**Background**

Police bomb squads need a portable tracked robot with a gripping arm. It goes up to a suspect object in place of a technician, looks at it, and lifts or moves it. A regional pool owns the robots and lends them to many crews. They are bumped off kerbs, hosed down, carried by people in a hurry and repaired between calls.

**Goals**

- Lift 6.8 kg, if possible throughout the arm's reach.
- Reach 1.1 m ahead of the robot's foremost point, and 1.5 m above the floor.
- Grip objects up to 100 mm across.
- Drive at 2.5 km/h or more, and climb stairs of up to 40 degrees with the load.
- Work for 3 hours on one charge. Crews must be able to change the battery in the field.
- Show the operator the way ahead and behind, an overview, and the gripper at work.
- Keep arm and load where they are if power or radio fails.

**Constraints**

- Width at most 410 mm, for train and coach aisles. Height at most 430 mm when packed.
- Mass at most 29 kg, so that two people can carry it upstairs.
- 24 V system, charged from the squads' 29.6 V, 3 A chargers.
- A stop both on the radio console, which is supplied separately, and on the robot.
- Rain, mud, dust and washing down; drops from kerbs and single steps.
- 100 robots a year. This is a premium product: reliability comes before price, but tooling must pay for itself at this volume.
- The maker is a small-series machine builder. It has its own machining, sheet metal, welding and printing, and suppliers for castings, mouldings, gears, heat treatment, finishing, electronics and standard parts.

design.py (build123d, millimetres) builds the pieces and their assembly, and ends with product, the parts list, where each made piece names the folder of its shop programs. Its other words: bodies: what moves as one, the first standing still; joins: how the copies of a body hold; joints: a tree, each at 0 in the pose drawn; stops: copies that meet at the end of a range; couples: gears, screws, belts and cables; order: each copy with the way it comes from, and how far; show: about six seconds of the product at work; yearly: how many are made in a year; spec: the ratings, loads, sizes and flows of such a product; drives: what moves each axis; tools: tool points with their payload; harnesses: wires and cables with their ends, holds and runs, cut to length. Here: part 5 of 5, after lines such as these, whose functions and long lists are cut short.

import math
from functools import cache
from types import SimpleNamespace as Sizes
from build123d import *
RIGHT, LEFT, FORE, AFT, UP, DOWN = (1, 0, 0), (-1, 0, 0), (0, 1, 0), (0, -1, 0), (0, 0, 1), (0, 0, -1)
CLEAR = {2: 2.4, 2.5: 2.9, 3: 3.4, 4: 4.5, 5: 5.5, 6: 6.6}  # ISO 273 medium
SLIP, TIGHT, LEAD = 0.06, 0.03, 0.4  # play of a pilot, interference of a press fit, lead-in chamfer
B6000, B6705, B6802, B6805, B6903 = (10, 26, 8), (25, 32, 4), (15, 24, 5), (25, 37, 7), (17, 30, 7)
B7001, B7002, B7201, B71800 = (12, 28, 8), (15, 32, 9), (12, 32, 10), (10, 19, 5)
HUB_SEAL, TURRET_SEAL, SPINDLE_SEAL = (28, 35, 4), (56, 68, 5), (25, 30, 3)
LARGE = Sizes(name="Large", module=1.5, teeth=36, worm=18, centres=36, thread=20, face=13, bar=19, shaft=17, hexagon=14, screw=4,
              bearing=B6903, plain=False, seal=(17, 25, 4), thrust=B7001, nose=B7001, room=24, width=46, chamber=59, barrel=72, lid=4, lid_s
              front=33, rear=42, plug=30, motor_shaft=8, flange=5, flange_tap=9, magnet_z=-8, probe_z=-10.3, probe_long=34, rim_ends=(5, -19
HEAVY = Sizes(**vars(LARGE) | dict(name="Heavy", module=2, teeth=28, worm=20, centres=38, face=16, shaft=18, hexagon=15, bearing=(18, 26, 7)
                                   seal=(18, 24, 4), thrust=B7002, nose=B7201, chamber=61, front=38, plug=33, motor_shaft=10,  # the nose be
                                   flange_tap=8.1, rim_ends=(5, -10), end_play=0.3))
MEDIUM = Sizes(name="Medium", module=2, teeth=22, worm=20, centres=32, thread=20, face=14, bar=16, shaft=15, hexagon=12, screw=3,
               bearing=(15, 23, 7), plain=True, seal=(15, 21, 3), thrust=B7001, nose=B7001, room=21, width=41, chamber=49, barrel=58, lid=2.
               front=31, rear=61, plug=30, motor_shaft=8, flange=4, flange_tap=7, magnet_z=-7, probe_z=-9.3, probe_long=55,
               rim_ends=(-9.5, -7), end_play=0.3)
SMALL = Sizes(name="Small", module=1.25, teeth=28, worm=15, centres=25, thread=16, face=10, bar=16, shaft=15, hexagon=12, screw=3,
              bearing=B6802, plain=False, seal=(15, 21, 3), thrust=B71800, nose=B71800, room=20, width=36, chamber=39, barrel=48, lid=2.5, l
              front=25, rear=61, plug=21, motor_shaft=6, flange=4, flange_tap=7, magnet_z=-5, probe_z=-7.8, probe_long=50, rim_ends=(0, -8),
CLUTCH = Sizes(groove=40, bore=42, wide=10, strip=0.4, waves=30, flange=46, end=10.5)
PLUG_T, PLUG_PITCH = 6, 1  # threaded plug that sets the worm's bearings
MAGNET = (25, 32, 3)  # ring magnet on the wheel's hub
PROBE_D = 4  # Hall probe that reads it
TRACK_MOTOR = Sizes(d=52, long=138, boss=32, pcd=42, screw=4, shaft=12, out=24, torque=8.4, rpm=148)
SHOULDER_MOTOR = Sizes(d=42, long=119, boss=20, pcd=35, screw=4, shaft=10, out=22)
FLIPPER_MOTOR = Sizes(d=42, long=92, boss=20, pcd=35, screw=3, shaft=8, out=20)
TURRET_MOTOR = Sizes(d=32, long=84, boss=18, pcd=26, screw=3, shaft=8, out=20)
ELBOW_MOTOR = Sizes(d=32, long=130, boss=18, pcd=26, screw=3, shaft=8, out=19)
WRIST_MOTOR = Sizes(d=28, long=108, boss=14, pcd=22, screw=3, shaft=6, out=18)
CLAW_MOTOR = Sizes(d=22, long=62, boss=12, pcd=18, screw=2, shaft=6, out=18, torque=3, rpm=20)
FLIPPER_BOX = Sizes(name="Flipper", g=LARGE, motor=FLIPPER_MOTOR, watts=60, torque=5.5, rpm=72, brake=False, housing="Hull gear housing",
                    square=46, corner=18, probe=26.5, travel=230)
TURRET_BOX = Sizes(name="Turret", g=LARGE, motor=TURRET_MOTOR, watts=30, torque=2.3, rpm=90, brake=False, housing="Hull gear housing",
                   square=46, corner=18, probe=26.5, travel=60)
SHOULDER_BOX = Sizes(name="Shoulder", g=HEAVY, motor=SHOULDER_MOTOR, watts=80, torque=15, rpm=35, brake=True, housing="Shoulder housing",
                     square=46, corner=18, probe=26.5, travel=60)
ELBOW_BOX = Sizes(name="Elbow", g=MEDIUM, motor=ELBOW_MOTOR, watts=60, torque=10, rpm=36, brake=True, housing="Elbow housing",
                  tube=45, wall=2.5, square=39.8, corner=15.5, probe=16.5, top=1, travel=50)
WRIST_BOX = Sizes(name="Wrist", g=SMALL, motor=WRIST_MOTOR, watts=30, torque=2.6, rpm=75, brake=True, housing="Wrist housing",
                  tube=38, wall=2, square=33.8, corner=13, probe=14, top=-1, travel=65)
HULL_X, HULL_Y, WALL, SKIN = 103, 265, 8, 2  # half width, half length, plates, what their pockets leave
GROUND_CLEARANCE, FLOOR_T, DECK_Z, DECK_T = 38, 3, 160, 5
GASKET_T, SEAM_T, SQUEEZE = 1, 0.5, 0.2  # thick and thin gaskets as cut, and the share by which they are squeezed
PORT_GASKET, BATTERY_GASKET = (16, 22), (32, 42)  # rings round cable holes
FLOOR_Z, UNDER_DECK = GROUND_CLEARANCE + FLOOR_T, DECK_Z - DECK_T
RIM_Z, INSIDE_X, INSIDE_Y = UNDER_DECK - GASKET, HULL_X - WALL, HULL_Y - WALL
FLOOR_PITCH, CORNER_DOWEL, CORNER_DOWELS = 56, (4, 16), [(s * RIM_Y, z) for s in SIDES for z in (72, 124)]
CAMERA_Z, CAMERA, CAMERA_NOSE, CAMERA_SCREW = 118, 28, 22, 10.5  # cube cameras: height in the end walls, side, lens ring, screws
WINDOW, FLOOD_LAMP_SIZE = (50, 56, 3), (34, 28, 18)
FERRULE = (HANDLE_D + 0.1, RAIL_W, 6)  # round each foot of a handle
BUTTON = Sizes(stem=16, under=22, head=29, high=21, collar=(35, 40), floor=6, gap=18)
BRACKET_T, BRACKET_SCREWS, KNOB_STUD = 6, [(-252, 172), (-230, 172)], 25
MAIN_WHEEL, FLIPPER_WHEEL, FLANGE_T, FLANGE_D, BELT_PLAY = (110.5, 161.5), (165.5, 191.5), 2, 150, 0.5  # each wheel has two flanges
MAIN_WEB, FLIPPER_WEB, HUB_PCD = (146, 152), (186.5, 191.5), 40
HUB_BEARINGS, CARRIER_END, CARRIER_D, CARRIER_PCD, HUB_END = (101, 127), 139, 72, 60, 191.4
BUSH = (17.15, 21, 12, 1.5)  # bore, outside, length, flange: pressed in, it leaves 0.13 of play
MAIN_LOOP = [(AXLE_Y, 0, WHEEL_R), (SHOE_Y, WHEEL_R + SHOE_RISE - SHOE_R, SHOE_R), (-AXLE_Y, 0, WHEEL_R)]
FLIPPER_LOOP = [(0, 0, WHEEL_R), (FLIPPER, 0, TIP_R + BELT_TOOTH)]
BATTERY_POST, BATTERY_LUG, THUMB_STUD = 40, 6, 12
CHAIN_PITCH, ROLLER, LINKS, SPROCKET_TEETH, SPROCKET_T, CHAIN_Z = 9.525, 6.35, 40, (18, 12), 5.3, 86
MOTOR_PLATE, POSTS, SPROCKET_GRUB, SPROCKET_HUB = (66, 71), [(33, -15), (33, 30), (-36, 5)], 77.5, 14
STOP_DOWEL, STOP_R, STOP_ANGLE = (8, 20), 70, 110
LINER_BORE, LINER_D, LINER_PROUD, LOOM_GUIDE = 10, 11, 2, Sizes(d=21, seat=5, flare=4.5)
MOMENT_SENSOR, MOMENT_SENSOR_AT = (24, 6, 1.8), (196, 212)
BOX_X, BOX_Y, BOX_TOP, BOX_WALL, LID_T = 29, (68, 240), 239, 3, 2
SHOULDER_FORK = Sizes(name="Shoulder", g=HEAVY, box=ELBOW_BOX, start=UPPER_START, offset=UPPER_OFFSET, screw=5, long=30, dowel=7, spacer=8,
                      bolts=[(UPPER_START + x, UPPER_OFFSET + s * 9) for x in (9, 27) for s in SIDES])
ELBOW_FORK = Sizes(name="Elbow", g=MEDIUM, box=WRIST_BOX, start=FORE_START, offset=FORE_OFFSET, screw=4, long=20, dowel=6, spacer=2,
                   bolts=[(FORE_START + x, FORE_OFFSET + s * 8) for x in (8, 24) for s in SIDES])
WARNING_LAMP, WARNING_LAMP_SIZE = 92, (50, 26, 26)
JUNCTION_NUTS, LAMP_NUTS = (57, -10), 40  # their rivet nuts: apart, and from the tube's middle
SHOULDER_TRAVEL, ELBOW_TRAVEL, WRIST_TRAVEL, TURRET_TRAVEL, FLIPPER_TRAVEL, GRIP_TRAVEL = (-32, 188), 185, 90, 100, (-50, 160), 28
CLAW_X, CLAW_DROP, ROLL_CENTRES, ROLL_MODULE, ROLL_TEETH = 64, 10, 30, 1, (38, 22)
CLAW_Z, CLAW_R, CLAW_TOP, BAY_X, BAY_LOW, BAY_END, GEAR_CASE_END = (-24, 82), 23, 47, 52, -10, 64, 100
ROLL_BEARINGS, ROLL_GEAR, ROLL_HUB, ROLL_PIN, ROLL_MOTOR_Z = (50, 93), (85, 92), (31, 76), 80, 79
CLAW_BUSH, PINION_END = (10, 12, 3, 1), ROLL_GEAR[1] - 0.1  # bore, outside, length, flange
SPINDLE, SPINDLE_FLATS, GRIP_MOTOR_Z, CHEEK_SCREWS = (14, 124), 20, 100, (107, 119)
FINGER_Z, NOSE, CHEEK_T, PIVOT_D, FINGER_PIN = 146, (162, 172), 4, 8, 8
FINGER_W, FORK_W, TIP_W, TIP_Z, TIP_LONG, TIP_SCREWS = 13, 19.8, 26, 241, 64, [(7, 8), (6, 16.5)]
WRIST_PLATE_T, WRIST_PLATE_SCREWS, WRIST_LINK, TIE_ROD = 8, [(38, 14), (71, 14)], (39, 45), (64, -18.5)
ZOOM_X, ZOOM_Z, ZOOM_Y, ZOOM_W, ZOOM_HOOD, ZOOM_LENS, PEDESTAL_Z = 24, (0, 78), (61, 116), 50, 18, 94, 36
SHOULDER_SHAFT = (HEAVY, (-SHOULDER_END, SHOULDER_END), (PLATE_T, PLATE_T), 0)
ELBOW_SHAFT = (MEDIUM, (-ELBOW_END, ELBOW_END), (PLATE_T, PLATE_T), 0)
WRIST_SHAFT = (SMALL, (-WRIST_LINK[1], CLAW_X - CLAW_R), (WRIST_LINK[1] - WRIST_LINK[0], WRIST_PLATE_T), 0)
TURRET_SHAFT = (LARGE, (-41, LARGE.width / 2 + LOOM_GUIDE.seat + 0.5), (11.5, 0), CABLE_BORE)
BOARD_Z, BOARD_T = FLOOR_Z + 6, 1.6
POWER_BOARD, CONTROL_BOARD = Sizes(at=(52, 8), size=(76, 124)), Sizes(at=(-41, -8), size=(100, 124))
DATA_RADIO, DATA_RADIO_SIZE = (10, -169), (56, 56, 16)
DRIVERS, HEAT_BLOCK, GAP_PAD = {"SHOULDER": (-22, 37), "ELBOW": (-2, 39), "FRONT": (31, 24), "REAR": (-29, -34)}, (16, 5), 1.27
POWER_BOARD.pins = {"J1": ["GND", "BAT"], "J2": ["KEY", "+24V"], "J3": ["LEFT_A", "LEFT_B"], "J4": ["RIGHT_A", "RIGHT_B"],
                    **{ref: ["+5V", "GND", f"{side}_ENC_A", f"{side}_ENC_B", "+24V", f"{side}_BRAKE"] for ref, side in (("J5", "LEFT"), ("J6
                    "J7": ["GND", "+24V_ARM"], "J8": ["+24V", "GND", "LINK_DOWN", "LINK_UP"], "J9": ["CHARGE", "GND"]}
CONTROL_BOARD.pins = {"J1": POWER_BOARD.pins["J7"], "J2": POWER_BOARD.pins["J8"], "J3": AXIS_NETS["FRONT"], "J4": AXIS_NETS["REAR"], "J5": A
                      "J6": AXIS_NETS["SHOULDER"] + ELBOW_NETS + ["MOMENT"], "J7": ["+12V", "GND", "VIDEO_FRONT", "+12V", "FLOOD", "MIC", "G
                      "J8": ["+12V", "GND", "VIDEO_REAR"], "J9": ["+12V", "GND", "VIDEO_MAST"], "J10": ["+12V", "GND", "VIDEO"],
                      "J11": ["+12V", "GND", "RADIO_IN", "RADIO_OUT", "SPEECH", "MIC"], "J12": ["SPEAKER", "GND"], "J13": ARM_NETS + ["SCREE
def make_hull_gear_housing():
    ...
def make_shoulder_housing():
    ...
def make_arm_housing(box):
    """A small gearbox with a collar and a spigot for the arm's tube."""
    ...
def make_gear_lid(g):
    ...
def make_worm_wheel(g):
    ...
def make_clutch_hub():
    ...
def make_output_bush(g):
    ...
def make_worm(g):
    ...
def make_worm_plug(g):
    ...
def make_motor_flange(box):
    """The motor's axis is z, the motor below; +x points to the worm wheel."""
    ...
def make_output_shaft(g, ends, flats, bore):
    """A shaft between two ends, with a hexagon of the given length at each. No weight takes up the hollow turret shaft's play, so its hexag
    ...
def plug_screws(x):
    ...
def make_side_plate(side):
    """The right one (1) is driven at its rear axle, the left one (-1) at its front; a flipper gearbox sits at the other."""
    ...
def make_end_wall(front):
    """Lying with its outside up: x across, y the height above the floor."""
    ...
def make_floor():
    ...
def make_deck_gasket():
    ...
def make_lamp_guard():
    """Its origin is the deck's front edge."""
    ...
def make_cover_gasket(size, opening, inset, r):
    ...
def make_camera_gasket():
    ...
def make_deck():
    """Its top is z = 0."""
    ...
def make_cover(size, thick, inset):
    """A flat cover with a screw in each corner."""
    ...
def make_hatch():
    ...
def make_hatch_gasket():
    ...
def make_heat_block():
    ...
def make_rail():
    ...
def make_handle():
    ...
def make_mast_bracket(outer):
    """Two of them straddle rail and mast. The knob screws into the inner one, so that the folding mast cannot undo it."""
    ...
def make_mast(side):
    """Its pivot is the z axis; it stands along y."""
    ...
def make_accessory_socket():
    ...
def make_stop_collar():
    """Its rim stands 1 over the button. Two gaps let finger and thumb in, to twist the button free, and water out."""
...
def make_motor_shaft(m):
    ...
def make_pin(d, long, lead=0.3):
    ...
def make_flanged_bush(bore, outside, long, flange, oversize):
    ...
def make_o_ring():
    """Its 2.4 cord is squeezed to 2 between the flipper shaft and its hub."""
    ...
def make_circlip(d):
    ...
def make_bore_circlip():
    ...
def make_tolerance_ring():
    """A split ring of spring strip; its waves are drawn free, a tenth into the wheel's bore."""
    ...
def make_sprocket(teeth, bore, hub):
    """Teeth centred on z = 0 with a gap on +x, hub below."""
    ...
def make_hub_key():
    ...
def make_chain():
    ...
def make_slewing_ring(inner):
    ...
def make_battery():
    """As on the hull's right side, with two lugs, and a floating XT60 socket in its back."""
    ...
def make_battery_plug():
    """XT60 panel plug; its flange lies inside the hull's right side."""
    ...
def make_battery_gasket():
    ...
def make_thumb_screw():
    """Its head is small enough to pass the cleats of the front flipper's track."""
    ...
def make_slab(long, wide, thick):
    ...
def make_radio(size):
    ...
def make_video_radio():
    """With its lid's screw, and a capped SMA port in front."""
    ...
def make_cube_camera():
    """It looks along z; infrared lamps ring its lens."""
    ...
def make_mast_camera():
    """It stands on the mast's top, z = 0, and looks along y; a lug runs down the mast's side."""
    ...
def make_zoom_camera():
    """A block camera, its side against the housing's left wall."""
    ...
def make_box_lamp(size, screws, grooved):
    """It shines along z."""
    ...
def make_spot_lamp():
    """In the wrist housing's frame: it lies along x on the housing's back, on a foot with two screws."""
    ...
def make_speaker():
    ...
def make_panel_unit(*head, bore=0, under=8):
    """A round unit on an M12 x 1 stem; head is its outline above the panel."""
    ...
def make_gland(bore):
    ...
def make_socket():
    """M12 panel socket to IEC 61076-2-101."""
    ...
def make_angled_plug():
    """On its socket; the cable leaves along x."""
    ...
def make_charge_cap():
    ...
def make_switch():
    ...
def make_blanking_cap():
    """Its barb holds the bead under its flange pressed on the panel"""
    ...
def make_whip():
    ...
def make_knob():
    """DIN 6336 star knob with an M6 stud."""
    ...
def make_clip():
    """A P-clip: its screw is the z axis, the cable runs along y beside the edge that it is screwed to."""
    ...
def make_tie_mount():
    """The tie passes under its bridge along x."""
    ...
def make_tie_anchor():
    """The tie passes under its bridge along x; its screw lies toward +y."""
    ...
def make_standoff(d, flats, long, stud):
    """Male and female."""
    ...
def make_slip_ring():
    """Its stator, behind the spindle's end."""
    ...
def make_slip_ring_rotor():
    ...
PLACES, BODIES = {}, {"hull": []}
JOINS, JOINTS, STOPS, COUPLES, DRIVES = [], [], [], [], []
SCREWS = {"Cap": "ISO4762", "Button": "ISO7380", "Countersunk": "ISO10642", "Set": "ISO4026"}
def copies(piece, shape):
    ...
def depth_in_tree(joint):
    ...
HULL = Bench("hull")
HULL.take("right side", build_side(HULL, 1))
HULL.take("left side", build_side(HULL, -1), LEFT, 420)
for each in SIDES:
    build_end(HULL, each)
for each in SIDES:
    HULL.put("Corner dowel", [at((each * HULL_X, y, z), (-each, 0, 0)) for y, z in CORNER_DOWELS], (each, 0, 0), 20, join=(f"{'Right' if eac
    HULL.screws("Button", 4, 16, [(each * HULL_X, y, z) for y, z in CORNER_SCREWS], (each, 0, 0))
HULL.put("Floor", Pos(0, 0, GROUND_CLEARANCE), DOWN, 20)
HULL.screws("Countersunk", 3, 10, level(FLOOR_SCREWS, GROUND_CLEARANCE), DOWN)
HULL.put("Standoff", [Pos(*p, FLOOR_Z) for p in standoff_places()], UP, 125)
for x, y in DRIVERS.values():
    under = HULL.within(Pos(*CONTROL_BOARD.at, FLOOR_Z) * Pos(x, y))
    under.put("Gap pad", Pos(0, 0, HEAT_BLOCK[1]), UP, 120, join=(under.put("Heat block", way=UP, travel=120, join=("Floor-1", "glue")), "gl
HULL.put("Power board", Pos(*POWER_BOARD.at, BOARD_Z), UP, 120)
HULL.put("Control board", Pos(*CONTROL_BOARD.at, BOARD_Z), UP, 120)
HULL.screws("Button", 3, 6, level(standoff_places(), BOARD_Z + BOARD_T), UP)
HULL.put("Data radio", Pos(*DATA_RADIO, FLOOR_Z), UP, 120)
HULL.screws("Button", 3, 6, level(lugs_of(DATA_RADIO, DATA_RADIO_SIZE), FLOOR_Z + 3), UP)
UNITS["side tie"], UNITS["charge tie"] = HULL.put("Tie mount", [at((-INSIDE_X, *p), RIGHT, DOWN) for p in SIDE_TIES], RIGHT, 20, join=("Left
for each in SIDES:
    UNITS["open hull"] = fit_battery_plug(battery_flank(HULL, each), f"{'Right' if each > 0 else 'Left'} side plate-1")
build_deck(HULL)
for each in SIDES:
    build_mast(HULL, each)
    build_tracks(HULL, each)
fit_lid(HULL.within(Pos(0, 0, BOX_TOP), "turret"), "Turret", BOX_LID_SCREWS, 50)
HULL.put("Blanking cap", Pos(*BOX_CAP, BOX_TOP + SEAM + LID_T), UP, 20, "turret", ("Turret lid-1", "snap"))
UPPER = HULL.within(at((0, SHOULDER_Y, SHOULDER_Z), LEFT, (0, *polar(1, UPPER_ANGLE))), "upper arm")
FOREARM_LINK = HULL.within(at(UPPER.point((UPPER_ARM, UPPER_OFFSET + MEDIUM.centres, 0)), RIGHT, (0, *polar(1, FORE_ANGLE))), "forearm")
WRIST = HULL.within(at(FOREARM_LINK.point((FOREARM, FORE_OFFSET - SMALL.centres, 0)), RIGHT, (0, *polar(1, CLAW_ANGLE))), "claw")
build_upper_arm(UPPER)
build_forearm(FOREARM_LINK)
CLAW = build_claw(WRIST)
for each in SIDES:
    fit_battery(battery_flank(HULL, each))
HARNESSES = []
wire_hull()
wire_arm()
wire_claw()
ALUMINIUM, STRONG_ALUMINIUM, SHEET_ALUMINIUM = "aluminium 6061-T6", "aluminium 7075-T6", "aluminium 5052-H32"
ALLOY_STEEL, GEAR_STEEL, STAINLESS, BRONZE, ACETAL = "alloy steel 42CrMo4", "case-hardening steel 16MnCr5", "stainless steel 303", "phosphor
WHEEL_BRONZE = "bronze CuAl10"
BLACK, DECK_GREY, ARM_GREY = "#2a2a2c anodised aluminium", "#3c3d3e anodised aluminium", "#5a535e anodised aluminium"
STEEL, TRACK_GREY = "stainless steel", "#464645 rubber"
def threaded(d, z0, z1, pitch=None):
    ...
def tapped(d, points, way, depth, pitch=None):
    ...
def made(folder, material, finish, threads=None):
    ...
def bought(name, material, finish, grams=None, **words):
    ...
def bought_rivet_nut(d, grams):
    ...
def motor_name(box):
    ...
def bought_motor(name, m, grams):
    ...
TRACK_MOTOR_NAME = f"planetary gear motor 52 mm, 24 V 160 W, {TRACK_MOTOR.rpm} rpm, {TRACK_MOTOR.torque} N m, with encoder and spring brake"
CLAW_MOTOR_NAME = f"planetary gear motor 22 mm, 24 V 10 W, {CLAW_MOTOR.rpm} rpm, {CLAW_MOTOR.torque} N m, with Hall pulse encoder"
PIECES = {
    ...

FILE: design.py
    "Worm plug M33": made("worm_plug_m33", ALUMINIUM, BLACK, threaded(HEAVY.plug, 0, PLUG_T, PLUG_PITCH)),
    "Heavy worm": made("heavy_worm", GEAR_STEEL, STEEL),
    "Heavy worm wheel": made("heavy_worm_wheel", WHEEL_BRONZE, "bronze"),
    "Heavy output bush": made("heavy_output_bush", BRONZE, "bronze"),
    "Medium gear lid": made("medium_gear_lid", ALUMINIUM, BLACK),
    "Worm plug M30": made("worm_plug_m30", ALUMINIUM, BLACK, threaded(MEDIUM.plug, 0, PLUG_T, PLUG_PITCH)),
    "Medium worm": made("medium_worm", GEAR_STEEL, STEEL),
    "Medium worm wheel": made("medium_worm_wheel", WHEEL_BRONZE, "bronze"),
    "Medium output bush": made("medium_output_bush", BRONZE, "bronze"),
    "Small gear lid": made("small_gear_lid", ALUMINIUM, BLACK),
    "Worm plug M21": made("worm_plug_m21", ALUMINIUM, BLACK, threaded(SMALL.plug, 0, PLUG_T, PLUG_PITCH)),
    "Small worm": made("small_worm", GEAR_STEEL, STEEL),
    "Small worm wheel": made("small_worm_wheel", WHEEL_BRONZE, "bronze"),
    "Flipper motor flange": made("flipper_motor_flange", STRONG_ALUMINIUM, "aluminium"),
    "Shoulder motor flange": made("shoulder_motor_flange", STRONG_ALUMINIUM, "aluminium"),
    "Turret motor flange": made("turret_motor_flange", STRONG_ALUMINIUM, "aluminium"),
    "Elbow motor flange": made("elbow_motor_flange", STRONG_ALUMINIUM, "aluminium"),
    "Wrist motor flange": made("wrist_motor_flange", STRONG_ALUMINIUM, "aluminium"),
    "Shoulder shaft": made("shoulder_shaft", ALLOY_STEEL, STEEL),
    "Elbow shaft": made("elbow_shaft", ALLOY_STEEL, STEEL),
    "Wrist shaft": made("wrist_shaft", ALLOY_STEEL, STEEL),
    "Turret shaft": made("turret_shaft", ALLOY_STEEL, STEEL),
    "Turret mount": made("turret_mount", STRONG_ALUMINIUM, "aluminium"),
    "Turntable": made("turntable", STRONG_ALUMINIUM, BLACK),
    "Turret base": made("turret_base", STRONG_ALUMINIUM, BLACK),
    "Turret box": made("turret_box", ALUMINIUM, BLACK),
    "Turret lid": made("turret_lid", SHEET_ALUMINIUM, DECK_GREY),
    "Shoulder plate": made("shoulder_plate", STRONG_ALUMINIUM, BLACK),
    "Shoulder spacer": made("shoulder_spacer", ALUMINIUM, BLACK),
    "Shoulder dowel": made("shoulder_dowel", STAINLESS, STEEL),
    "Elbow plate": made("elbow_plate", STRONG_ALUMINIUM, BLACK),
    "Elbow spacer": made("elbow_spacer", ALUMINIUM, BLACK),
    "Elbow dowel": made("elbow_dowel", STAINLESS, STEEL),
    "Wrist plate": made("wrist_plate", STRONG_ALUMINIUM, BLACK),
    "Wrist link": made("wrist_link", STRONG_ALUMINIUM, BLACK),
    "Shoulder washer": made("shoulder_washer", ACETAL, "black plastic"),
    "Claw spacer": made("claw_spacer", ACETAL, "black plastic"),
    "Link spacer": made("link_spacer", ACETAL, "black plastic"),
    "Upper tube": made("upper_tube", ALUMINIUM, ARM_GREY),
    "Forearm tube": made("forearm_tube", ALUMINIUM, ARM_GREY),
    "Upper plug": made("upper_plug", ALUMINIUM, BLACK),
    "Forearm plug": made("forearm_plug", ALUMINIUM, BLACK),
    "Junction box": made("junction_box", ALUMINIUM, BLACK),
    "Junction lid": made("junction_lid", SHEET_ALUMINIUM, ARM_GREY),
    "Claw body": made("claw_body", ALUMINIUM, BLACK),
    "Claw lid": made("claw_lid", SHEET_ALUMINIUM, BLACK),
    "Roll gear case": made("roll_gear_case", ALUMINIUM, BLACK),
    "Spindle": made("spindle", STAINLESS, STEEL),
    "Spindle sleeve": made("spindle_sleeve", ALUMINIUM, "aluminium"),
    "Roll gear": made("roll_gear", BRONZE, "bronze"),
    "Roll gear pin": made("roll_gear_pin", STAINLESS, STEEL),
    "Roll pinion": made("roll_pinion", ALLOY_STEEL, STEEL),
    "Grip worm": made("grip_worm", ALLOY_STEEL, STEEL),
    "Finger wheel": made("finger_wheel", WHEEL_BRONZE, "bronze"),
    "Finger pivot": made("finger_pivot", STAINLESS, STEEL),
    "Cheek": made("cheek", STRONG_ALUMINIUM, BLACK),
    "Nose bearing": made("nose_bearing", BRONZE, "bronze"),
    "Finger": made("finger", STRONG_ALUMINIUM, BLACK),
    "Finger tip": made("finger_tip", STRONG_ALUMINIUM, "#e6d27a anodised aluminium"),
    "Finger pad": made("finger_pad", "rubber NBR", "black rubber"),
    "Zoom housing": made("zoom_housing", ALUMINIUM, BLACK),
    "Zoom lid": made("zoom_lid", SHEET_ALUMINIUM, ARM_GREY),
    "Pedestal": made("pedestal", ALUMINIUM, "#d9b860 anodised aluminium"),
    "Grip shroud": made("grip_shroud", "PA12", "black plastic"),
    "Loom guide": made("loom_guide", ACETAL, "white plastic"),
    "Heat block": made("heat_block", ALUMINIUM, "aluminium"),
    "Power board": made("power_board", "FR4", "green plastic"),
    "Control board": made("control_board", "FR4", "green plastic"),
    "Bearing 10x26x8 outer": {"bought": "BEARING 6000"},
    "Bearing 10x26x8 inner": {"bought": "BEARING 6000"},
    "Bearing 15x24x5 outer": {"bought": "BEARING 6802"},
    "Bearing 15x24x5 inner": {"bought": "BEARING 6802"},
    "Bearing 25x37x7 outer": {"bought": "BEARING 6805"},
    "Bearing 25x37x7 inner": {"bought": "BEARING 6805"},
    "Bearing 17x30x7 outer": {"bought": "BEARING 6903"},
    "Bearing 17x30x7 inner": {"bought": "BEARING 6903"},
    "Bearing 12x28x8 outer": bought("angular contact ball bearing 7001 A, 12 x 28 x 8", "bearing steel", STEEL, 14),
    "Bearing 12x28x8 inner": bought("angular contact ball bearing 7001 A, 12 x 28 x 8", "bearing steel", STEEL, 7),
    "Bearing 12x32x10 outer": bought("angular contact ball bearing 7201 B, 12 x 32 x 10", "bearing steel", STEEL, 24),
    "Bearing 12x32x10 inner": bought("angular contact ball bearing 7201 B, 12 x 32 x 10", "bearing steel", STEEL, 12),
    "Bearing 25x32x4 outer": bought("sealed ball bearing 6705, 25 x 32 x 4", "bearing steel", STEEL, 5),
    "Bearing 25x32x4 inner": bought("sealed ball bearing 6705, 25 x 32 x 4", "bearing steel", STEEL, 2),
    "Bearing 10x19x5 outer": bought("angular contact ball bearing 71800, 10 x 19 x 5", "bearing steel", STEEL, 3),
    "Bearing 10x19x5 inner": bought("angular contact ball bearing 71800, 10 x 19 x 5", "bearing steel", STEEL, 2),
    "Bearing 15x32x9 outer": bought("angular contact ball bearing 7002 B, 15 x 32 x 9", "bearing steel", STEEL, 20),
    "Bearing 15x32x9 inner": bought("angular contact ball bearing 7002 B, 15 x 32 x 9", "bearing steel", STEEL, 10),
    "Lip seal 28x35x4": bought("rotary shaft seal 28 x 35 x 4, nbr", "rubber NBR", "black rubber"),
    "Lip seal 56x68x5": bought("rotary shaft seal 56 x 68 x 5, nbr", "rubber NBR", "black rubber"),
    "Lip seal 25x30x3": bought("rotary shaft seal 25 x 30 x 3, nbr", "rubber NBR", "black rubber"),
    "Lip seal 17x25x4": bought("rotary shaft seal 17 x 25 x 4, nbr", "rubber NBR", "black rubber"),
    "Lip seal 18x24x4": bought("rotary shaft seal 18 x 24 x 4, nbr", "rubber NBR", "black rubber"),
    "Lip seal 15x21x3": bought("rotary shaft seal 15 x 21 x 3, nbr", "rubber NBR", "black rubber"),
    "Flipper motor": bought_motor(motor_name(FLIPPER_BOX), FLIPPER_MOTOR, 560),
    "Flipper motor shaft": bought(motor_name(FLIPPER_BOX), "steel C45", STEEL),
    "Turret motor": bought_motor(motor_name(TURRET_BOX), TURRET_MOTOR, 300),
    "Turret motor shaft": bought(motor_name(TURRET_BOX), "steel C45", STEEL),
    "Shoulder motor": bought_motor(motor_name(SHOULDER_BOX), SHOULDER_MOTOR, 820),
    "Shoulder motor shaft": bought(motor_name(SHOULDER_BOX), "steel C45", STEEL),
    "Elbow motor": bought_motor(motor_name(ELBOW_BOX), ELBOW_MOTOR, 490),
    "Elbow motor shaft": bought(motor_name(ELBOW_BOX), "steel C45", STEEL),
    "Wrist motor": bought_motor(motor_name(WRIST_BOX), WRIST_MOTOR, 300),
    "Wrist motor shaft": bought(motor_name(WRIST_BOX), "steel C45", STEEL),
    "Track motor": bought_motor(TRACK_MOTOR_NAME, TRACK_MOTOR, 1150),
    "Track motor shaft": bought(TRACK_MOTOR_NAME, "steel C45", STEEL),
    "Claw motor": bought_motor(CLAW_MOTOR_NAME, CLAW_MOTOR, 120),
    "Claw motor shaft": bought(CLAW_MOTOR_NAME, "steel C45", STEEL),
    "Ring magnet": bought("ring magnet 25 x 32 x 3, magnetised across", "NdFeB", "nickel", 7),
    "Angle probe 34": bought(f"Hall angle sensor, 4 x {LARGE.probe_long} probe, 5 to 12 V, absolute", "stainless steel 303", STEEL, 3),
    "Angle probe 50": bought(f"Hall angle sensor, 4 x {SMALL.probe_long} probe, 5 to 12 V, absolute", "stainless steel 303", STEEL, 3),
    "Angle probe 55": bought(f"Hall angle sensor, 4 x {MEDIUM.probe_long} probe, 5 to 12 V, absolute", "stainless steel 303", STEEL, 3),
    "Flipper bush": bought("flanged polymer plain bearing 17 x 21 x 13.5", ACETAL, "#d8c878 plastic"),
    "Claw bush": bought("flanged sintered bronze bush 10 x 12 x 4", "sintered bronze", "bronze"),
    "O-ring": {"bought": "ORING 16.6x2.4"},
    "Circlip": bought("shaft circlip DIN 471 25 x 1.2, groove 23.9 x 1.3", "spring steel", "blackened steel", 1.8, flexible=True),
    "Tip circlip": bought("bore circlip DIN 472 26 x 1.2, groove 27.2 x 1.3", "spring steel", "blackened steel", 1.2, flexible=True),
    "Clutch circlip": bought("shaft circlip DIN 471 42 x 1.75, groove 39.5 x 1.85", "spring steel", "blackened steel", 6.5, flexible=True),
    "Tolerance ring": bought("tolerance ring 42 x 10, torque limiter, slips at 100 N m", "spring steel", STEEL, flexible=True),
    "Washer": {"bought": "ISO7089 M6"},
    "Finger pin": {"bought": "ISO2338 3x18"},
    "Corner dowel": {"bought": "ISO2338 {}x{}".format(*CORNER_DOWEL)},
    "Stop dowel": {"bought": "ISO2338 {}x{}".format(*STOP_DOWEL)},
    "Hub key": bought("parallel key DIN 6885-3 B 8 x 5 x 16", "steel C45", STEEL),
    "Hub sprocket": bought("sprocket 06B-1, 18 teeth, bore 25 with keyway", "steel C45", STEEL, threads=tapped(6, [(20, 0, SPROCKET_GRUB - CHAIN_Z)], LEFT, 4.8)),
    "Motor sprocket": bought("sprocket 06B-1, 12 teeth, bore 12 with keyway", "steel C45", STEEL, threads=tapped(6, [(13, 0, SPROCKET_GRUB - CHAIN_Z)], LEFT, 5.2)),
    "Chain": bought("roller chain 06B-1, simplex, 40 pitches", "steel", STEEL, 156),
    "Main cord band": bought("endless woven aramid band 48 x 0.6, 1339.5 long", "fabric", "#d8c050 fabric"),
    "Flipper cord band": bought("endless woven aramid band 23 x 0.6, 722 long", "fabric", "#d8c050 fabric"),
    "Slewing bearing outer": bought("crossed roller bearing 35 x 95 x 15 with through holes, static 22.3 kN", "bearing steel", STEEL, 371),
    "Slewing bearing inner": bought("crossed roller bearing 35 x 95 x 15 with through holes, static 22.3 kN", "bearing steel", STEEL, 249),
    "Slip ring": bought("capsule slip ring 22 mm, 6 ways, 2 A", "PA6", "black plastic", 12),
    "Slip ring rotor": bought("capsule slip ring 22 mm, 6 ways, 2 A", "PA6", "black plastic", 4),
    "Battery": bought("LiFePO4 battery pack 12 V 11.1 Ah for use in series, with protection board, thermistor and XT60 socket", "ABS", "#262826 plastic", 1300),
    "Data radio": bought("900 MHz data and speech radio module, 12 V 3 W", "aluminium", "aluminium", 70),
    "Video radio": bought("2.4 GHz video transmitter, sealed, 12 V 4 W", "aluminium", BLACK, 95),
    "Camera": bought("sealed colour camera 28 mm with infrared lamps, 12 V 1.2 W", "aluminium", BLACK, 40),
    "Mast camera": bought("sealed wide-angle camera with lamps, 12 V 2 W", "aluminium", BLACK, 140),
    "Zoom camera": bought("10x zoom block camera, 12 V 2.5 W", "ABS", "black plastic", 90, threads=tapped(3, zoom_screws(ZOOM_X + ZOOM_W / 2 - 3), LEFT, 6)),
    "Zoom window": bought("coated polycarbonate window 34.6 x 2", "PC", "clear"),
    "Flood lamp": bought("sealed LED flood lamp 12 V 2 W", "aluminium", BLACK, 30),
    "Warning lamp": bought("sealed red LED warning lamp 12 V 0.5 W", "PC", "#8c4650 plastic", 35),
    "Spot lamp": bought("sealed LED spot lamp 19 mm, 12 V 2 W", "aluminium", BLACK, 45),
    "Speaker": bought("weatherproof speaker 56 mm, 8 ohm 1 W", "ABS", "#303234 plastic", 60),
    "Microphone": bought("weatherproof electret microphone, M12 x 1", "aluminium", BLACK, 6, threads=threaded(12, 0, -14, 1)),
    "Stub antenna": bought("900 MHz low-profile antenna, M12 x 1 stud", "ABS", "black plastic", 45, threads=threaded(12, 0, -10, 1)),
    "Whip antenna": bought("2.4 GHz whip antenna 115 mm, M6 stud, with its lead", "TPU", "black plastic", 22, threads=threaded(6, 0, -10)),
    "Main switch": bought("sealed latching mushroom stop button 29 mm, twist to release, 32 V 5 A, M16 x 1", "PA6", "#b02a2a plastic", 25,
                          threads=threaded(BUTTON.stem, 0, -BUTTON.under - BUTTON.floor, 1)),
    "Cable gland": bought("brass cable gland M12 x 1, cable 2.5 to 4.5 mm, IP68", "brass", "nickel", 11, threads=threaded(12, 0, -6, 1)),
    "Charge socket": bought("circular connector M12 T, 63 V 12 A, female, panel, with leads, for a 29.6 V 3 A charger", "brass", "nickel", 12, threads=threaded(12, 0, -6, 1) + threaded(12, 3, 12, 1)),
    "Charge cap": bought("screw cap M12 x 1 with seal, IP67", "PA6", "black plastic", threads=tapped(12, [(0, 0, 3)], UP, 9, 1)),
    "Socket 6-way": bought("circular connector M12 M, 6 pins, panel, with loose leads", "brass", "nickel", 12, threads=threaded(12, 0, -6, 1) + threaded(12, 3, 12, 1)),
    "Socket 12-way": bought("circular connector M12 A, 12 pins, panel, with loose leads", "brass", "nickel", 12, threads=threaded(12, 0, -6, 1) + threaded(12, 3, 12, 1)),
    "Socket 17-way": bought("circular connector M12 A, 17 pins, panel, with loose leads", "brass", "nickel", 12, threads=threaded(12, 0, -6, 1) + threaded(12, 3, 12, 1)),
    "Plug 6-way": bought("angled cable plug M12 M, 6 pins", "PA6", "black plastic", 16, threads=tapped(12, [(0, 0, 3)], UP, 9, 1)),
    "Plug 12-way": bought("angled cable plug M12 A, 12 pins", "PA6", "black plastic", 16, threads=tapped(12, [(0, 0, 3)], UP, 9, 1)),
    "Plug 17-way": bought("angled cable plug M12 A, 17 pins", "PA6", "black plastic", 16, threads=tapped(12, [(0, 0, 3)], UP, 9, 1)),
    "Blanking cap": bought("sealing cap for a 10 mm accessory port", "rubber EPDM", "black rubber"),
    "Mast knob": bought(f"star knob 32, M6x{KNOB_STUD} stud, DIN 6336", "PA6", "black plastic", 18, threads=threaded(6, 0, -KNOB_STUD)),
    "Cable clip": bought("P-clip 6.5 mm, band 10 wide, stainless, M4", "stainless steel 304", STEEL, 2),
    "Standoff": bought("hexagon standoff M3 x 6, male-female, brass", "brass", "brass", threads=threaded(3, 0, -FLOOR_T) + tapped(3, [(0, 0, 6)], DOWN, 5)),
    "Tie rod": bought("hexagon standoff M4 x 80, male-female, aluminium", "aluminium", BLACK, threads=threaded(4, 0, -7) + tapped(4, [(0, 0, tie_rod_long())], DOWN, 12)),
    "Tie mount": bought("self-adhesive cable tie mount 12.5 x 12.5", "PA6", "white plastic"),
    "Tie anchor": bought("cable tie anchor for an M3 screw, 9 x 18", "PA6", "white plastic"),
    "Loom liner": bought(f"PTFE tube {LINER_BORE} x {LINER_D}, cut to length", "PTFE", "white plastic"),
    "Moment sensor": bought("bonded strain gauge bridge with potted amplifier, 5 to 12 V, 0.5 to 4.5 V out", "epoxy", "black plastic", 1),
    "Gap pad": bought("self-adhesive thermal gap pad 16 x 16 x 1.27, 3 W/m K, insulating", "silicone", "grey rubber"),
    "Battery plug": bought("XT60 panel plug, potted, 60 A, with two M3 inserts", "PA6", "#d8b820 plastic", 9, threads=tapped(3, plug_screws(HULL_X - SKIN), LEFT, 4.6)),
    "Battery post": bought(f"hexagon standoff M4 x {BATTERY_POST}, male-female, aluminium", "aluminium", BLACK, threads=threaded(4, 0, -7) + tapped(4, [(0, 0, BATTERY_POST)], DOWN, 12)),
    "Thumb screw": bought(f"captive knurled thumb screw M4x{THUMB_STUD}, 12 mm head, stainless", "stainless steel 303", "blackened steel", threads=threaded(4, 0, -THUMB_STUD)),
    "Grommet": bought("rubber cable sleeve for a 10 mm hole", "rubber EPDM", "black rubber"),
    "Rivet nut M3": bought_rivet_nut(3, 0.9),
    "Rivet nut M4": bought_rivet_nut(4, 1.4),
    "Sealing washer": bought("bonded seal M5, 5.7 x 10 x 1, nitrile", "zinc steel", "zinc steel"),
    "Junction grommet": bought("rubber cable sleeve for a 16 mm hole", "rubber EPDM", "black rubber"),
    "Lead grommet": bought("rubber cable sleeve for a 7 mm hole", "rubber EPDM", "black rubber"),
    **{name: {"bought": f"{SCREWS[name.split()[0]]} {name.split()[2]}", "finish": STEEL} for name in PLACES if " screw " in name},
}

if __name__ == "__main__":
    assembly = Compound(children=[
        *copies("Right side plate", make_side_plate(1)),  # Right side plate
        *copies("Left side plate", make_side_plate(-1)),  # Left side plate
        *copies("Front wall", make_end_wall(True)),  # Front wall
        *copies("Rear wall", make_end_wall(False)),  # Rear wall
        *copies("Floor", make_floor()),  # Floor
        *copies("Deck gasket", make_deck_gasket()),  # Deck gasket
        *copies("Hatch gasket", make_hatch_gasket()),  # Hatch gasket
        *copies("Window gasket", make_cover_gasket(WINDOW, (CAMERA, CAMERA), 6, 6)),  # Window gasket
        *copies("Carrier gasket", make_carrier_gasket()),  # Carrier gasket
        *copies("Camera gasket", make_camera_gasket()),  # Camera gasket
        *copies("Lamp gasket", make_tube_gasket(LAMP_NUTS, WARNING_LAMP_SIZE[1], 0, 11)),  # Lamp gasket
        *copies("Forearm gasket", make_tube_gasket(JUNCTION_NUTS[0], 33, JUNCTION_NUTS[1], 20)),  # Forearm gasket
        *copies("Port gasket", make_sleeve(*PORT_GASKET, GASKET_T)),  # Port gasket
        *copies("Battery gasket", make_battery_gasket()),  # Battery gasket
        *copies("Turret gasket", make_turret_lid(SEAM_T)),  # Turret gasket
        *copies("Claw gasket", make_claw_lid(SEAM_T)),  # Claw gasket
        *copies("Junction gasket", make_cover_gasket(junction_size(), (junction_size()[0] - 16, junction_size()[1] - 6), 4.5, 5.5)),  # Junction gasket
        *copies("Zoom gasket", make_cover_gasket(zoom_size(), [v - 6 for v in zoom_size()], 4, 12)),  # Zoom gasket
        *copies("Deck", make_deck()),  # Deck
        *copies("Hatch", make_hatch()),  # Hatch
        *copies("Camera window", make_cover(WINDOW, WINDOW[2], 6)),  # Camera window
        *copies("Rail", make_rail()),  # Rail
        *copies("Handle", make_handle()),  # Handle
        *copies("Handle ferrule", make_spacer(*FERRULE)),  # Handle ferrule
        *copies("Lamp guard", make_lamp_guard()),  # Lamp guard
        *copies("Mast bracket", make_mast_bracket(True)),  # Mast bracket
        *copies("Mast clamp", make_mast_bracket(False)),  # Mast clamp
        *copies("Camera mast", make_mast(1)),  # Camera mast
        *copies("Antenna mast", make_mast(-1)),  # Antenna mast
        *copies("Accessory socket", make_accessory_socket()),  # Accessory socket
        *copies("Stop collar", make_stop_collar()),  # Stop collar
        *copies("Bearing carrier", make_bearing_carrier()),  # Bearing carrier
        *copies("Bearing spacer", make_spacer(33.5, B6805[1] - 0.1, HUB_BEARINGS[1] - HUB_BEARINGS[0] - B6805[2])),  # Bearing spacer
        *copies("Drive hub", make_hub(True)),  # Drive hub
        *copies("Idler hub", make_hub(False)),  # Idler hub
        *copies("Main wheel", make_track_wheel(MAIN_WHEEL, MAIN_WEB, True)),  # Main wheel
        *copies("Flipper wheel", make_track_wheel(FLIPPER_WHEEL, FLIPPER_WEB, False)),  # Flipper wheel
        *copies("Wheel flange", make_wheel_flange()),  # Wheel flange
        *copies("Main track", make_main_track()),  # Main track
        *copies("Flipper track", make_flipper_track()),  # Flipper track
        *copies("Flipper shaft", make_flipper_shaft()),  # Flipper shaft
        *copies("Flipper bar", make_flipper_bar()),  # Flipper bar
        *copies("Tip wheel", make_tip_wheel()),  # Tip wheel
        *copies("Tip axle", make_tip_axle()),  # Tip axle
        *copies("Motor plate", make_motor_plate()),  # Motor plate
        *copies("Motor post", make_spacer(CLEAR[5], 12, INSIDE_X - MOTOR_PLATE[1])),  # Motor post
        *copies("Tensioner block", make_tensioner_block()),  # Tensioner block
        *copies("Tensioner slide", make_tensioner_slide()),  # Tensioner slide
        *copies("Tensioner shoe", make_tensioner_shoe()),  # Tensioner shoe
        *copies("Skid", make_skid()),  # Skid
        *copies("Hull gear housing", make_hull_gear_housing()),  # Hull gear housing
        *copies("Shoulder housing", make_shoulder_housing()),  # Shoulder housing
        *copies("Elbow housing", make_arm_housing(ELBOW_BOX)),  # Elbow housing
        *copies("Wrist housing", make_arm_housing(WRIST_BOX)),  # Wrist housing
        *copies("Large gear lid", make_gear_lid(LARGE)),  # Large gear lid
        *copies("Large worm", make_worm(LARGE)),  # Large worm
        *copies("Large worm wheel", make_worm_wheel(LARGE)),  # Large worm wheel
        *copies("Clutch hub", make_clutch_hub()),  # Clutch hub
        *copies("Heavy gear lid", make_gear_lid(HEAVY)),  # Heavy gear lid
        *copies("Worm plug M33", make_worm_plug(HEAVY)),  # Worm plug M33
        *copies("Heavy worm", make_worm(HEAVY)),  # Heavy worm
        *copies("Heavy worm wheel", make_worm_wheel(HEAVY)),  # Heavy worm wheel
        *copies("Heavy output bush", make_output_bush(HEAVY)),  # Heavy output bush
        *copies("Medium gear lid", make_gear_lid(MEDIUM)),  # Medium gear lid
        *copies("Worm plug M30", make_worm_plug(MEDIUM)),  # Worm plug M30
        *copies("Medium worm", make_worm(MEDIUM)),  # Medium worm
        *copies("Medium worm wheel", make_worm_wheel(MEDIUM)),  # Medium worm wheel
        *copies("Medium output bush", make_output_bush(MEDIUM)),  # Medium output bush
        *copies("Small gear lid", make_gear_lid(SMALL)),  # Small gear lid
        *copies("Worm plug M21", make_worm_plug(SMALL)),  # Worm plug M21
        *copies("Small worm", make_worm(SMALL)),  # Small worm
        *copies("Small worm wheel", make_worm_wheel(SMALL)),  # Small worm wheel
        *copies("Flipper motor flange", make_motor_flange(FLIPPER_BOX)),  # Flipper motor flange
        *copies("Shoulder motor flange", make_motor_flange(SHOULDER_BOX)),  # Shoulder motor flange
        *copies("Turret motor flange", make_motor_flange(TURRET_BOX)),  # Turret motor flange
        *copies("Elbow motor flange", make_motor_flange(ELBOW_BOX)),  # Elbow motor flange
        *copies("Wrist motor flange", make_motor_flange(WRIST_BOX)),  # Wrist motor flange
        *copies("Shoulder shaft", make_output_shaft(*SHOULDER_SHAFT)),  # Shoulder shaft
        *copies("Elbow shaft", make_output_shaft(*ELBOW_SHAFT)),  # Elbow shaft
        *copies("Wrist shaft", make_output_shaft(*WRIST_SHAFT)),  # Wrist shaft
        *copies("Turret shaft", make_output_shaft(*TURRET_SHAFT)),  # Turret shaft
        *copies("Turret mount", make_turret_mount()),  # Turret mount
        *copies("Turntable", make_turntable()),  # Turntable
        *copies("Turret base", make_turret_base()),  # Turret base
        *copies("Turret box", make_turret_box()),  # Turret box
        *copies("Turret lid", make_turret_lid(LID_T)),  # Turret lid
        *copies("Shoulder plate", make_joint_plate(SHOULDER_FORK)),  # Shoulder plate
        *copies("Shoulder spacer", make_joint_spacer(SHOULDER_FORK)),  # Shoulder spacer
        *copies("Shoulder dowel", make_hollow_dowel(SHOULDER_FORK)),  # Shoulder dowel
        *copies("Elbow plate", make_joint_plate(ELBOW_FORK)),  # Elbow plate
        *copies("Elbow spacer", make_joint_spacer(ELBOW_FORK)),  # Elbow spacer
        *copies("Elbow dowel", make_hollow_dowel(ELBOW_FORK)),  # Elbow dowel
        *copies("Wrist plate", make_wrist_plate()),  # Wrist plate
        *copies("Wrist link", make_wrist_link()),  # Wrist link
        *copies("Shoulder washer", make_spacer(HEAVY.shaft + 0.2, 32, ELBOW_BOX.tube / 2 + SHOULDER_FORK.spacer - HEAVY.width / 2 - 0.2)),  # Shoulder washer
        *copies("Claw spacer", make_spacer(SMALL.shaft + 0.2, 26, CLAW_X - CLAW_R - WRIST_PLATE_T - SMALL.width / 2 - 0.2)),  # Claw spacer
        *copies("Link spacer", make_spacer(SMALL.shaft + 0.2, 24, WRIST_LINK[0] - SMALL.width / 2 - 0.2)),  # Link spacer
        *copies("Upper tube", make_upper_tube()),  # Upper tube
        *copies("Forearm tube", make_forearm_tube()),  # Forearm tube
        *copies("Upper plug", make_tube_plug(SHOULDER_FORK)),  # Upper plug
        *copies("Forearm plug", make_tube_plug(ELBOW_FORK)),  # Forearm plug
        *copies("Junction box", make_junction_box()),  # Junction box
        *copies("Junction lid", make_cover(junction_size(), LID_T, 4.5)),  # Junction lid
        *copies("Claw body", make_claw_body()),  # Claw body
        *copies("Claw lid", make_claw_lid(LID_T)),  # Claw lid
        *copies("Roll gear case", make_roll_gear_case()),  # Roll gear case
        *copies("Spindle", make_spindle()),  # Spindle
        *copies("Spindle sleeve", make_spacer(B6705[0] + 0.1, 27.2, ROLL_HUB[1] - ROLL_BEARINGS[0] - B6705[2])),  # Spindle sleeve
        *copies("Roll gear", make_roll_gear()),  # Roll gear
        *copies("Roll gear pin", make_pin(3 + TIGHT, 4)),  # Roll gear pin
        *copies("Roll pinion", make_roll_pinion()),  # Roll pinion
        *copies("Grip worm", make_grip_worm()),  # Grip worm
        *copies("Finger wheel", make_finger_wheel()),  # Finger wheel
        *copies("Finger pivot", make_spacer(4, PIVOT_D - 0.04, SPINDLE_FLATS)),  # Finger pivot
        *copies("Cheek", make_cheek()),  # Cheek
        *copies("Nose bearing", make_nose_bearing()),  # Nose bearing
        *copies("Finger", make_finger()),  # Finger
        *copies("Finger tip", make_finger_tip()),  # Finger tip
        *copies("Finger pad", make_finger_pad()),  # Finger pad
        *copies("Zoom housing", make_zoom_housing()),  # Zoom housing
        *copies("Zoom lid", make_cover(zoom_size(), LID_T, 4)),  # Zoom lid
        *copies("Pedestal", make_pedestal()),  # Pedestal

        *copies("Power board", make_board(POWER_BOARD)),  # Power board
        *copies("Control board", make_board(CONTROL_BOARD)),  # Control board
        *copies("Bearing 10x26x8 outer", make_outer_ring(*B6000)),  # Bearing 10x26x8 outer
        *copies("Bearing 10x26x8 inner", make_inner_ring(*B6000)),  # Bearing 10x26x8 inner
        *copies("Bearing 15x24x5 outer", make_outer_ring(*B6802)),  # Bearing 15x24x5 outer
        *copies("Bearing 15x24x5 inner", make_inner_ring(*B6802)),  # Bearing 15x24x5 inner
        *copies("Bearing 25x37x7 outer", make_outer_ring(*B6805)),  # Bearing 25x37x7 outer
        *copies("Bearing 25x37x7 inner", make_inner_ring(*B6805)),  # Bearing 25x37x7 inner
        *copies("Bearing 17x30x7 outer", make_outer_ring(*B6903)),  # Bearing 17x30x7 outer
        *copies("Bearing 17x30x7 inner", make_inner_ring(*B6903)),  # Bearing 17x30x7 inner
        *copies("Bearing 12x28x8 outer", make_outer_ring(*B7001)),  # Bearing 12x28x8 outer
        *copies("Bearing 12x28x8 inner", make_inner_ring(*B7001)),  # Bearing 12x28x8 inner
        *copies("Bearing 12x32x10 outer", make_outer_ring(*B7201)),  # Bearing 12x32x10 outer
        *copies("Bearing 12x32x10 inner", make_inner_ring(*B7201)),  # Bearing 12x32x10 inner
        *copies("Bearing 25x32x4 outer", make_outer_ring(*B6705)),  # Bearing 25x32x4 outer
        *copies("Bearing 25x32x4 inner", make_inner_ring(*B6705)),  # Bearing 25x32x4 inner
        *copies("Bearing 10x19x5 outer", make_outer_ring(*B71800)),  # Bearing 10x19x5 outer
        *copies("Bearing 10x19x5 inner", make_inner_ring(*B71800)),  # Bearing 10x19x5 inner
        *copies("Bearing 15x32x9 outer", make_outer_ring(*B7002)),  # Bearing 15x32x9 outer
        *copies("Bearing 15x32x9 inner", make_inner_ring(*B7002)),  # Bearing 15x32x9 inner
        *copies("Lip seal 28x35x4", make_lip_seal(*HUB_SEAL)),  # Lip seal 28x35x4
        *copies("Lip seal 56x68x5", make_lip_seal(*TURRET_SEAL)),  # Lip seal 56x68x5
        *copies("Lip seal 25x30x3", make_lip_seal(*SPINDLE_SEAL)),  # Lip seal 25x30x3
        *copies("Lip seal 17x25x4", make_lip_seal(*LARGE.seal)),  # Lip seal 17x25x4
        *copies("Lip seal 18x24x4", make_lip_seal(*HEAVY.seal)),  # Lip seal 18x24x4
        *copies("Lip seal 15x21x3", make_lip_seal(*SMALL.seal)),  # Lip seal 15x21x3
        *copies("Flipper motor", make_motor(FLIPPER_MOTOR)),  # Flipper motor
        *copies("Flipper motor shaft", make_motor_shaft(FLIPPER_MOTOR)),  # Flipper motor shaft
        *copies("Turret motor", make_motor(TURRET_MOTOR)),  # Turret motor
        *copies("Turret motor shaft", make_motor_shaft(TURRET_MOTOR)),  # Turret motor shaft
        *copies("Shoulder motor", make_motor(SHOULDER_MOTOR)),  # Shoulder motor
        *copies("Shoulder motor shaft", make_motor_shaft(SHOULDER_MOTOR)),  # Shoulder motor shaft
        *copies("Elbow motor", make_motor(ELBOW_MOTOR)),  # Elbow motor
        *copies("Elbow motor shaft", make_motor_shaft(ELBOW_MOTOR)),  # Elbow motor shaft
        *copies("Wrist motor", make_motor(WRIST_MOTOR)),  # Wrist motor
        *copies("Wrist motor shaft", make_motor_shaft(WRIST_MOTOR)),  # Wrist motor shaft
        *copies("Track motor", make_motor(TRACK_MOTOR)),  # Track motor
        *copies("Track motor shaft", make_motor_shaft(TRACK_MOTOR)),  # Track motor shaft
        *copies("Claw motor", make_motor(CLAW_MOTOR)),  # Claw motor
        *copies("Claw motor shaft", make_motor_shaft(CLAW_MOTOR)),  # Claw motor shaft
        *copies("Ring magnet", make_sleeve(*MAGNET)),  # Ring magnet
        *copies("Angle probe 34", make_pin(PROBE_D, LARGE.probe_long)),  # Angle probe 34
        *copies("Angle probe 50", make_pin(PROBE_D, SMALL.probe_long)),  # Angle probe 50
        *copies("Angle probe 55", make_pin(PROBE_D, MEDIUM.probe_long)),  # Angle probe 55
        *copies("Flipper bush", make_flanged_bush(*BUSH, 0.08)),  # Flipper bush
        *copies("Claw bush", make_flanged_bush(*CLAW_BUSH, 0.04)),  # Claw bush
        *copies("O-ring", make_o_ring()),  # O-ring
        *copies("Circlip", make_circlip(B6805[0])),  # Circlip
        *copies("Clutch circlip", make_circlip(CLUTCH.bore)),  # Clutch circlip
        *copies("Tolerance ring", make_tolerance_ring()),  # Tolerance ring
        *copies("Washer", make_sleeve(6.4, 12, 1.6)),  # Washer
        *copies("Finger pin", make_pin(3, 18)),  # Finger pin
        *copies("Corner dowel", make_pin(*CORNER_DOWEL, LEAD)),  # Corner dowel
        *copies("Stop dowel", make_pin(*STOP_DOWEL, LEAD)),  # Stop dowel
        *copies("Hub key", make_hub_key()),  # Hub key
        *copies("Hub sprocket", make_sprocket(SPROCKET_TEETH[0], B6805[0], 40)),  # Hub sprocket
        *copies("Motor sprocket", make_sprocket(SPROCKET_TEETH[1], TRACK_MOTOR.shaft, 26)),  # Motor sprocket
        *copies("Chain", make_chain()),  # Chain
        *copies("Main cord band", make_cord_band(MAIN_LOOP, MAIN_WHEEL)),  # Main cord band
        *copies("Flipper cord band", make_cord_band(FLIPPER_LOOP, FLIPPER_WHEEL)),  # Flipper cord band
        *copies("Slewing bearing outer", make_slewing_ring(False)),  # Slewing bearing outer
        *copies("Slewing bearing inner", make_slewing_ring(True)),  # Slewing bearing inner
        *copies("Slip ring", make_slip_ring()),  # Slip ring
        *copies("Slip ring rotor", make_slip_ring_rotor()),  # Slip ring rotor
        *copies("Battery", make_battery()),  # Battery
        *copies("Data radio", make_radio(DATA_RADIO_SIZE)),  # Data radio
        *copies("Video radio", make_video_radio()),  # Video radio
        *copies("Camera", make_cube_camera()),  # Camera
        *copies("Mast camera", make_mast_camera()),  # Mast camera
        *copies("Zoom camera", make_zoom_camera()),  # Zoom camera
        *copies("Zoom window", make_pin(34.6, 2)),  # Zoom window
        *copies("Flood lamp", make_box_lamp(FLOOD_LAMP_SIZE, 26, True)),  # Flood lamp
        *copies("Warning lamp", make_box_lamp(WARNING_LAMP_SIZE, LAMP_NUTS, False)),  # Warning lamp
        *copies("Spot lamp", make_spot_lamp()),  # Spot lamp
        *copies("Speaker", make_speaker()),  # Speaker
        *copies("Microphone", make_panel_unit((16, 0), (16, 6, 1.5), under=14)),  # Microphone
        *copies("Stub antenna", make_panel_unit((32, 0), (32, 4), (30, 6), (29, 52, 3), under=10)),  # Stub antenna
        *copies("Whip antenna", make_whip()),  # Whip antenna
        *copies("Main switch", make_switch()),  # Main switch
        *copies("Cable gland", make_gland(4)),  # Cable gland
        *copies("Charge socket", make_socket()),  # Charge socket
        *copies("Charge cap", make_charge_cap()),  # Charge cap
        *copies("Socket 6-way", make_socket()),  # Socket 6-way
        *copies("Socket 12-way", make_socket()),  # Socket 12-way
        *copies("Socket 17-way", make_socket()),  # Socket 17-way
        *copies("Plug 6-way", make_angled_plug()),  # Plug 6-way
        *copies("Plug 12-way", make_angled_plug()),  # Plug 12-way
        *copies("Plug 17-way", make_angled_plug()),  # Plug 17-way
        *copies("Blanking cap", make_blanking_cap()),  # Blanking cap
        *copies("Mast knob", make_knob()),  # Mast knob
        *copies("Cable clip", make_clip()),  # Cable clip
        *copies("Standoff", make_standoff(3, 5.5, BOARD_Z - FLOOR_Z, FLOOR_T)),  # Standoff
        *copies("Tie rod", make_standoff(4, 8, tie_rod_long(), 7)),  # Tie rod
        *copies("Tie mount", make_tie_mount()),  # Tie mount
        *copies("Grip shroud", make_grip_shroud()),  # Grip shroud
        *copies("Loom guide", make_loom_guide()),  # Loom guide
        *copies("Heat block", make_heat_block()),  # Heat block
        *copies("Tie anchor", make_tie_anchor()),  # Tie anchor
        *copies("Loom liner", make_sleeve(LINER_BORE, LINER_D, liner_long())),  # Loom liner
        *copies("Moment sensor", make_slab(*MOMENT_SENSOR)),  # Moment sensor
        *copies("Gap pad", make_slab(HEAT_BLOCK[0], HEAT_BLOCK[0], GAP_PAD)),  # Gap pad
        *copies("Battery plug", make_battery_plug()),  # Battery plug
        *copies("Battery post", make_standoff(4, 8, BATTERY_POST, 7)),  # Battery post
        *copies("Thumb screw", make_thumb_screw()),  # Thumb screw
        *copies("Tip circlip", make_bore_circlip()),  # Tip circlip
        *copies("Grommet", make_flanged_bush(6, 10, DECK_T - 0.2, 1.5, 0.3)),  # Grommet
        *copies("Rivet nut M3", make_rivet_nut(3)),  # Rivet nut M3
        *copies("Rivet nut M4", make_rivet_nut(4)),  # Rivet nut M4
        *copies("Sealing washer", make_sleeve(5.7, 10, 1)),  # Sealing washer
        *copies("Junction grommet", make_flanged_bush(13, 16, WRIST_BOX.wall, 1, 0.3)),  # Junction grommet
        *copies("Lead grommet", make_flanged_bush(3.5, 7, WRIST_BOX.wall, 1, 0.3)),  # Lead grommet
        *copies("Button screw M2.5x8", make_screw("ISO7380", 2.5, 8)),  # Button screw M2.5x8
        *copies("Button screw M3x25", make_screw("ISO7380", 3, 25)),  # Button screw M3x25
        *copies("Button screw M3x6", make_screw("ISO7380", 3, 6)),  # Button screw M3x6
        *copies("Button screw M3x8", make_screw("ISO7380", 3, 8)),  # Button screw M3x8
        *copies("Button screw M4x10", make_screw("ISO7380", 4, 10)),  # Button screw M4x10
        *copies("Button screw M4x12", make_screw("ISO7380", 4, 12)),  # Button screw M4x12
        *copies("Button screw M4x16", make_screw("ISO7380", 4, 16)),  # Button screw M4x16
        *copies("Button screw M4x20", make_screw("ISO7380", 4, 20)),  # Button screw M4x20
        *copies("Button screw M4x40", make_screw("ISO7380", 4, 40)),  # Button screw M4x40
        *copies("Button screw M4x6", make_screw("ISO7380", 4, 6)),  # Button screw M4x6
        *copies("Button screw M4x8", make_screw("ISO7380", 4, 8)),  # Button screw M4x8
        *copies("Button screw M5x16", make_screw("ISO7380", 5, 16)),  # Button screw M5x16
        *copies("Button screw M5x20", make_screw("ISO7380", 5, 20)),  # Button screw M5x20
        *copies("Button screw M5x25", make_screw("ISO7380", 5, 25)),  # Button screw M5x25
        *copies("Button screw M5x30", make_screw("ISO7380", 5, 30)),  # Button screw M5x30
        *copies("Button screw M5x8", make_screw("ISO7380", 5, 8)),  # Button screw M5x8
        *copies("Button screw M6x10", make_screw("ISO7380", 6, 10)),  # Button screw M6x10
        *copies("Button screw M6x16", make_screw("ISO7380", 6, 16)),  # Button screw M6x16
        *copies("Cap screw M2x20", make_screw("ISO4762", 2, 20)),  # Cap screw M2x20
        *copies("Cap screw M2x6", make_screw("ISO4762", 2, 6)),  # Cap screw M2x6
        *copies("Cap screw M3x10", make_screw("ISO4762", 3, 10)),  # Cap screw M3x10
        *copies("Cap screw M3x25", make_screw("ISO4762", 3, 25)),  # Cap screw M3x25
        *copies("Cap screw M3x35", make_screw("ISO4762", 3, 35)),  # Cap screw M3x35
        *copies("Cap screw M3x40", make_screw("ISO4762", 3, 40)),  # Cap screw M3x40
        *copies("Cap screw M4x10", make_screw("ISO4762", 4, 10)),  # Cap screw M4x10
        *copies("Cap screw M4x12", make_screw("ISO4762", 4, 12)),  # Cap screw M4x12
        *copies("Cap screw M4x16", make_screw("ISO4762", 4, 16)),  # Cap screw M4x16
        *copies("Cap screw M4x20", make_screw("ISO4762", 4, 20)),  # Cap screw M4x20
        *copies("Cap screw M4x25", make_screw("ISO4762", 4, 25)),  # Cap screw M4x25
        *copies("Cap screw M4x35", make_screw("ISO4762", 4, 35)),  # Cap screw M4x35
        *copies("Cap screw M4x6", make_screw("ISO4762", 4, 6)),  # Cap screw M4x6
        *copies("Cap screw M5x12", make_screw("ISO4762", 5, 12)),  # Cap screw M5x12
        *copies("Cap screw M5x35", make_screw("ISO4762", 5, 35)),  # Cap screw M5x35
        *copies("Cap screw M5x6", make_screw("ISO4762", 5, 6)),  # Cap screw M5x6
        *copies("Cap screw M6x60", make_screw("ISO4762", 6, 60)),  # Cap screw M6x60
        *copies("Countersunk screw M3x10", make_screw("ISO10642", 3, 10)),  # Countersunk screw M3x10
        *copies("Countersunk screw M4x12", make_screw("ISO10642", 4, 12)),  # Countersunk screw M4x12
        *copies("Countersunk screw M4x25", make_screw("ISO10642", 4, 25)),  # Countersunk screw M4x25
        *copies("Countersunk screw M5x16", make_screw("ISO10642", 5, 16)),  # Countersunk screw M5x16
        *copies("Countersunk screw M5x20", make_screw("ISO10642", 5, 20)),  # Countersunk screw M5x20
        *copies("Set screw M4x10", make_screw("ISO4026", 4, 10)),  # Set screw M4x10
        *copies("Set screw M6x6", make_screw("ISO4026", 6, 6)),  # Set screw M6x6
    ])

product = {
    "name": "Tracked bomb disposal robot",
    "yearly": 100,
    "pieces": PIECES,
    "bodies": BODIES,
    "joins": JOINS,
    "joints": sorted(JOINTS, key=depth_in_tree),  # the controller keeps the driven joints within their ranges
    "stops": STOPS,
    "couples": COUPLES,
    "drives": DRIVES,
    # The drives hold the rated lift at full reach. On level ground the robot stays down with it to 1.2 m from the turret's axis ahead, and to 0.6 m
    # at the side. The moment sensor weighs arm and load whichever joint moves them; with the turret's and flippers' angles and the tilt sensor
    # the controller works out the tipping moment, and at 80% of it stops every move that would raise it
    "tools": [{"on": "Finger tip-1", "at": CLAW.point((0, 0, TIP_Z + 35)), "payload_kg": 6.8}],
    "harnesses": HARNESSES,
    "order": HULL.steps,
    "spec": {"grams": 29000, "size": [410, None, None], "volts": 24, "run_hours": 3},
    "show": [
        {"move": {"rear right wheel": 360, "front left wheel": 360, "front flippers": 60, "rear flippers": 35}, "seconds": 1.5},
        {"move": {"front flippers": 0, "rear flippers": 0, "shoulder": -98, "elbow": 50, "wrist": 16, "claw roll": 90, "grip": GRIP_TRAVEL}, "seconds": 2},
        {"move": {"grip": 8}, "seconds": 0.7},
        {"move": {"shoulder": -60, "elbow": 55, "wrist": -10, "turret": 70}, "seconds": 1.5},
        {"move": {"shoulder": 0, "elbow": 0, "wrist": 0, "turret": 0, "claw roll": 0, "grip": 0}, "seconds": 1.5},
    ],
}
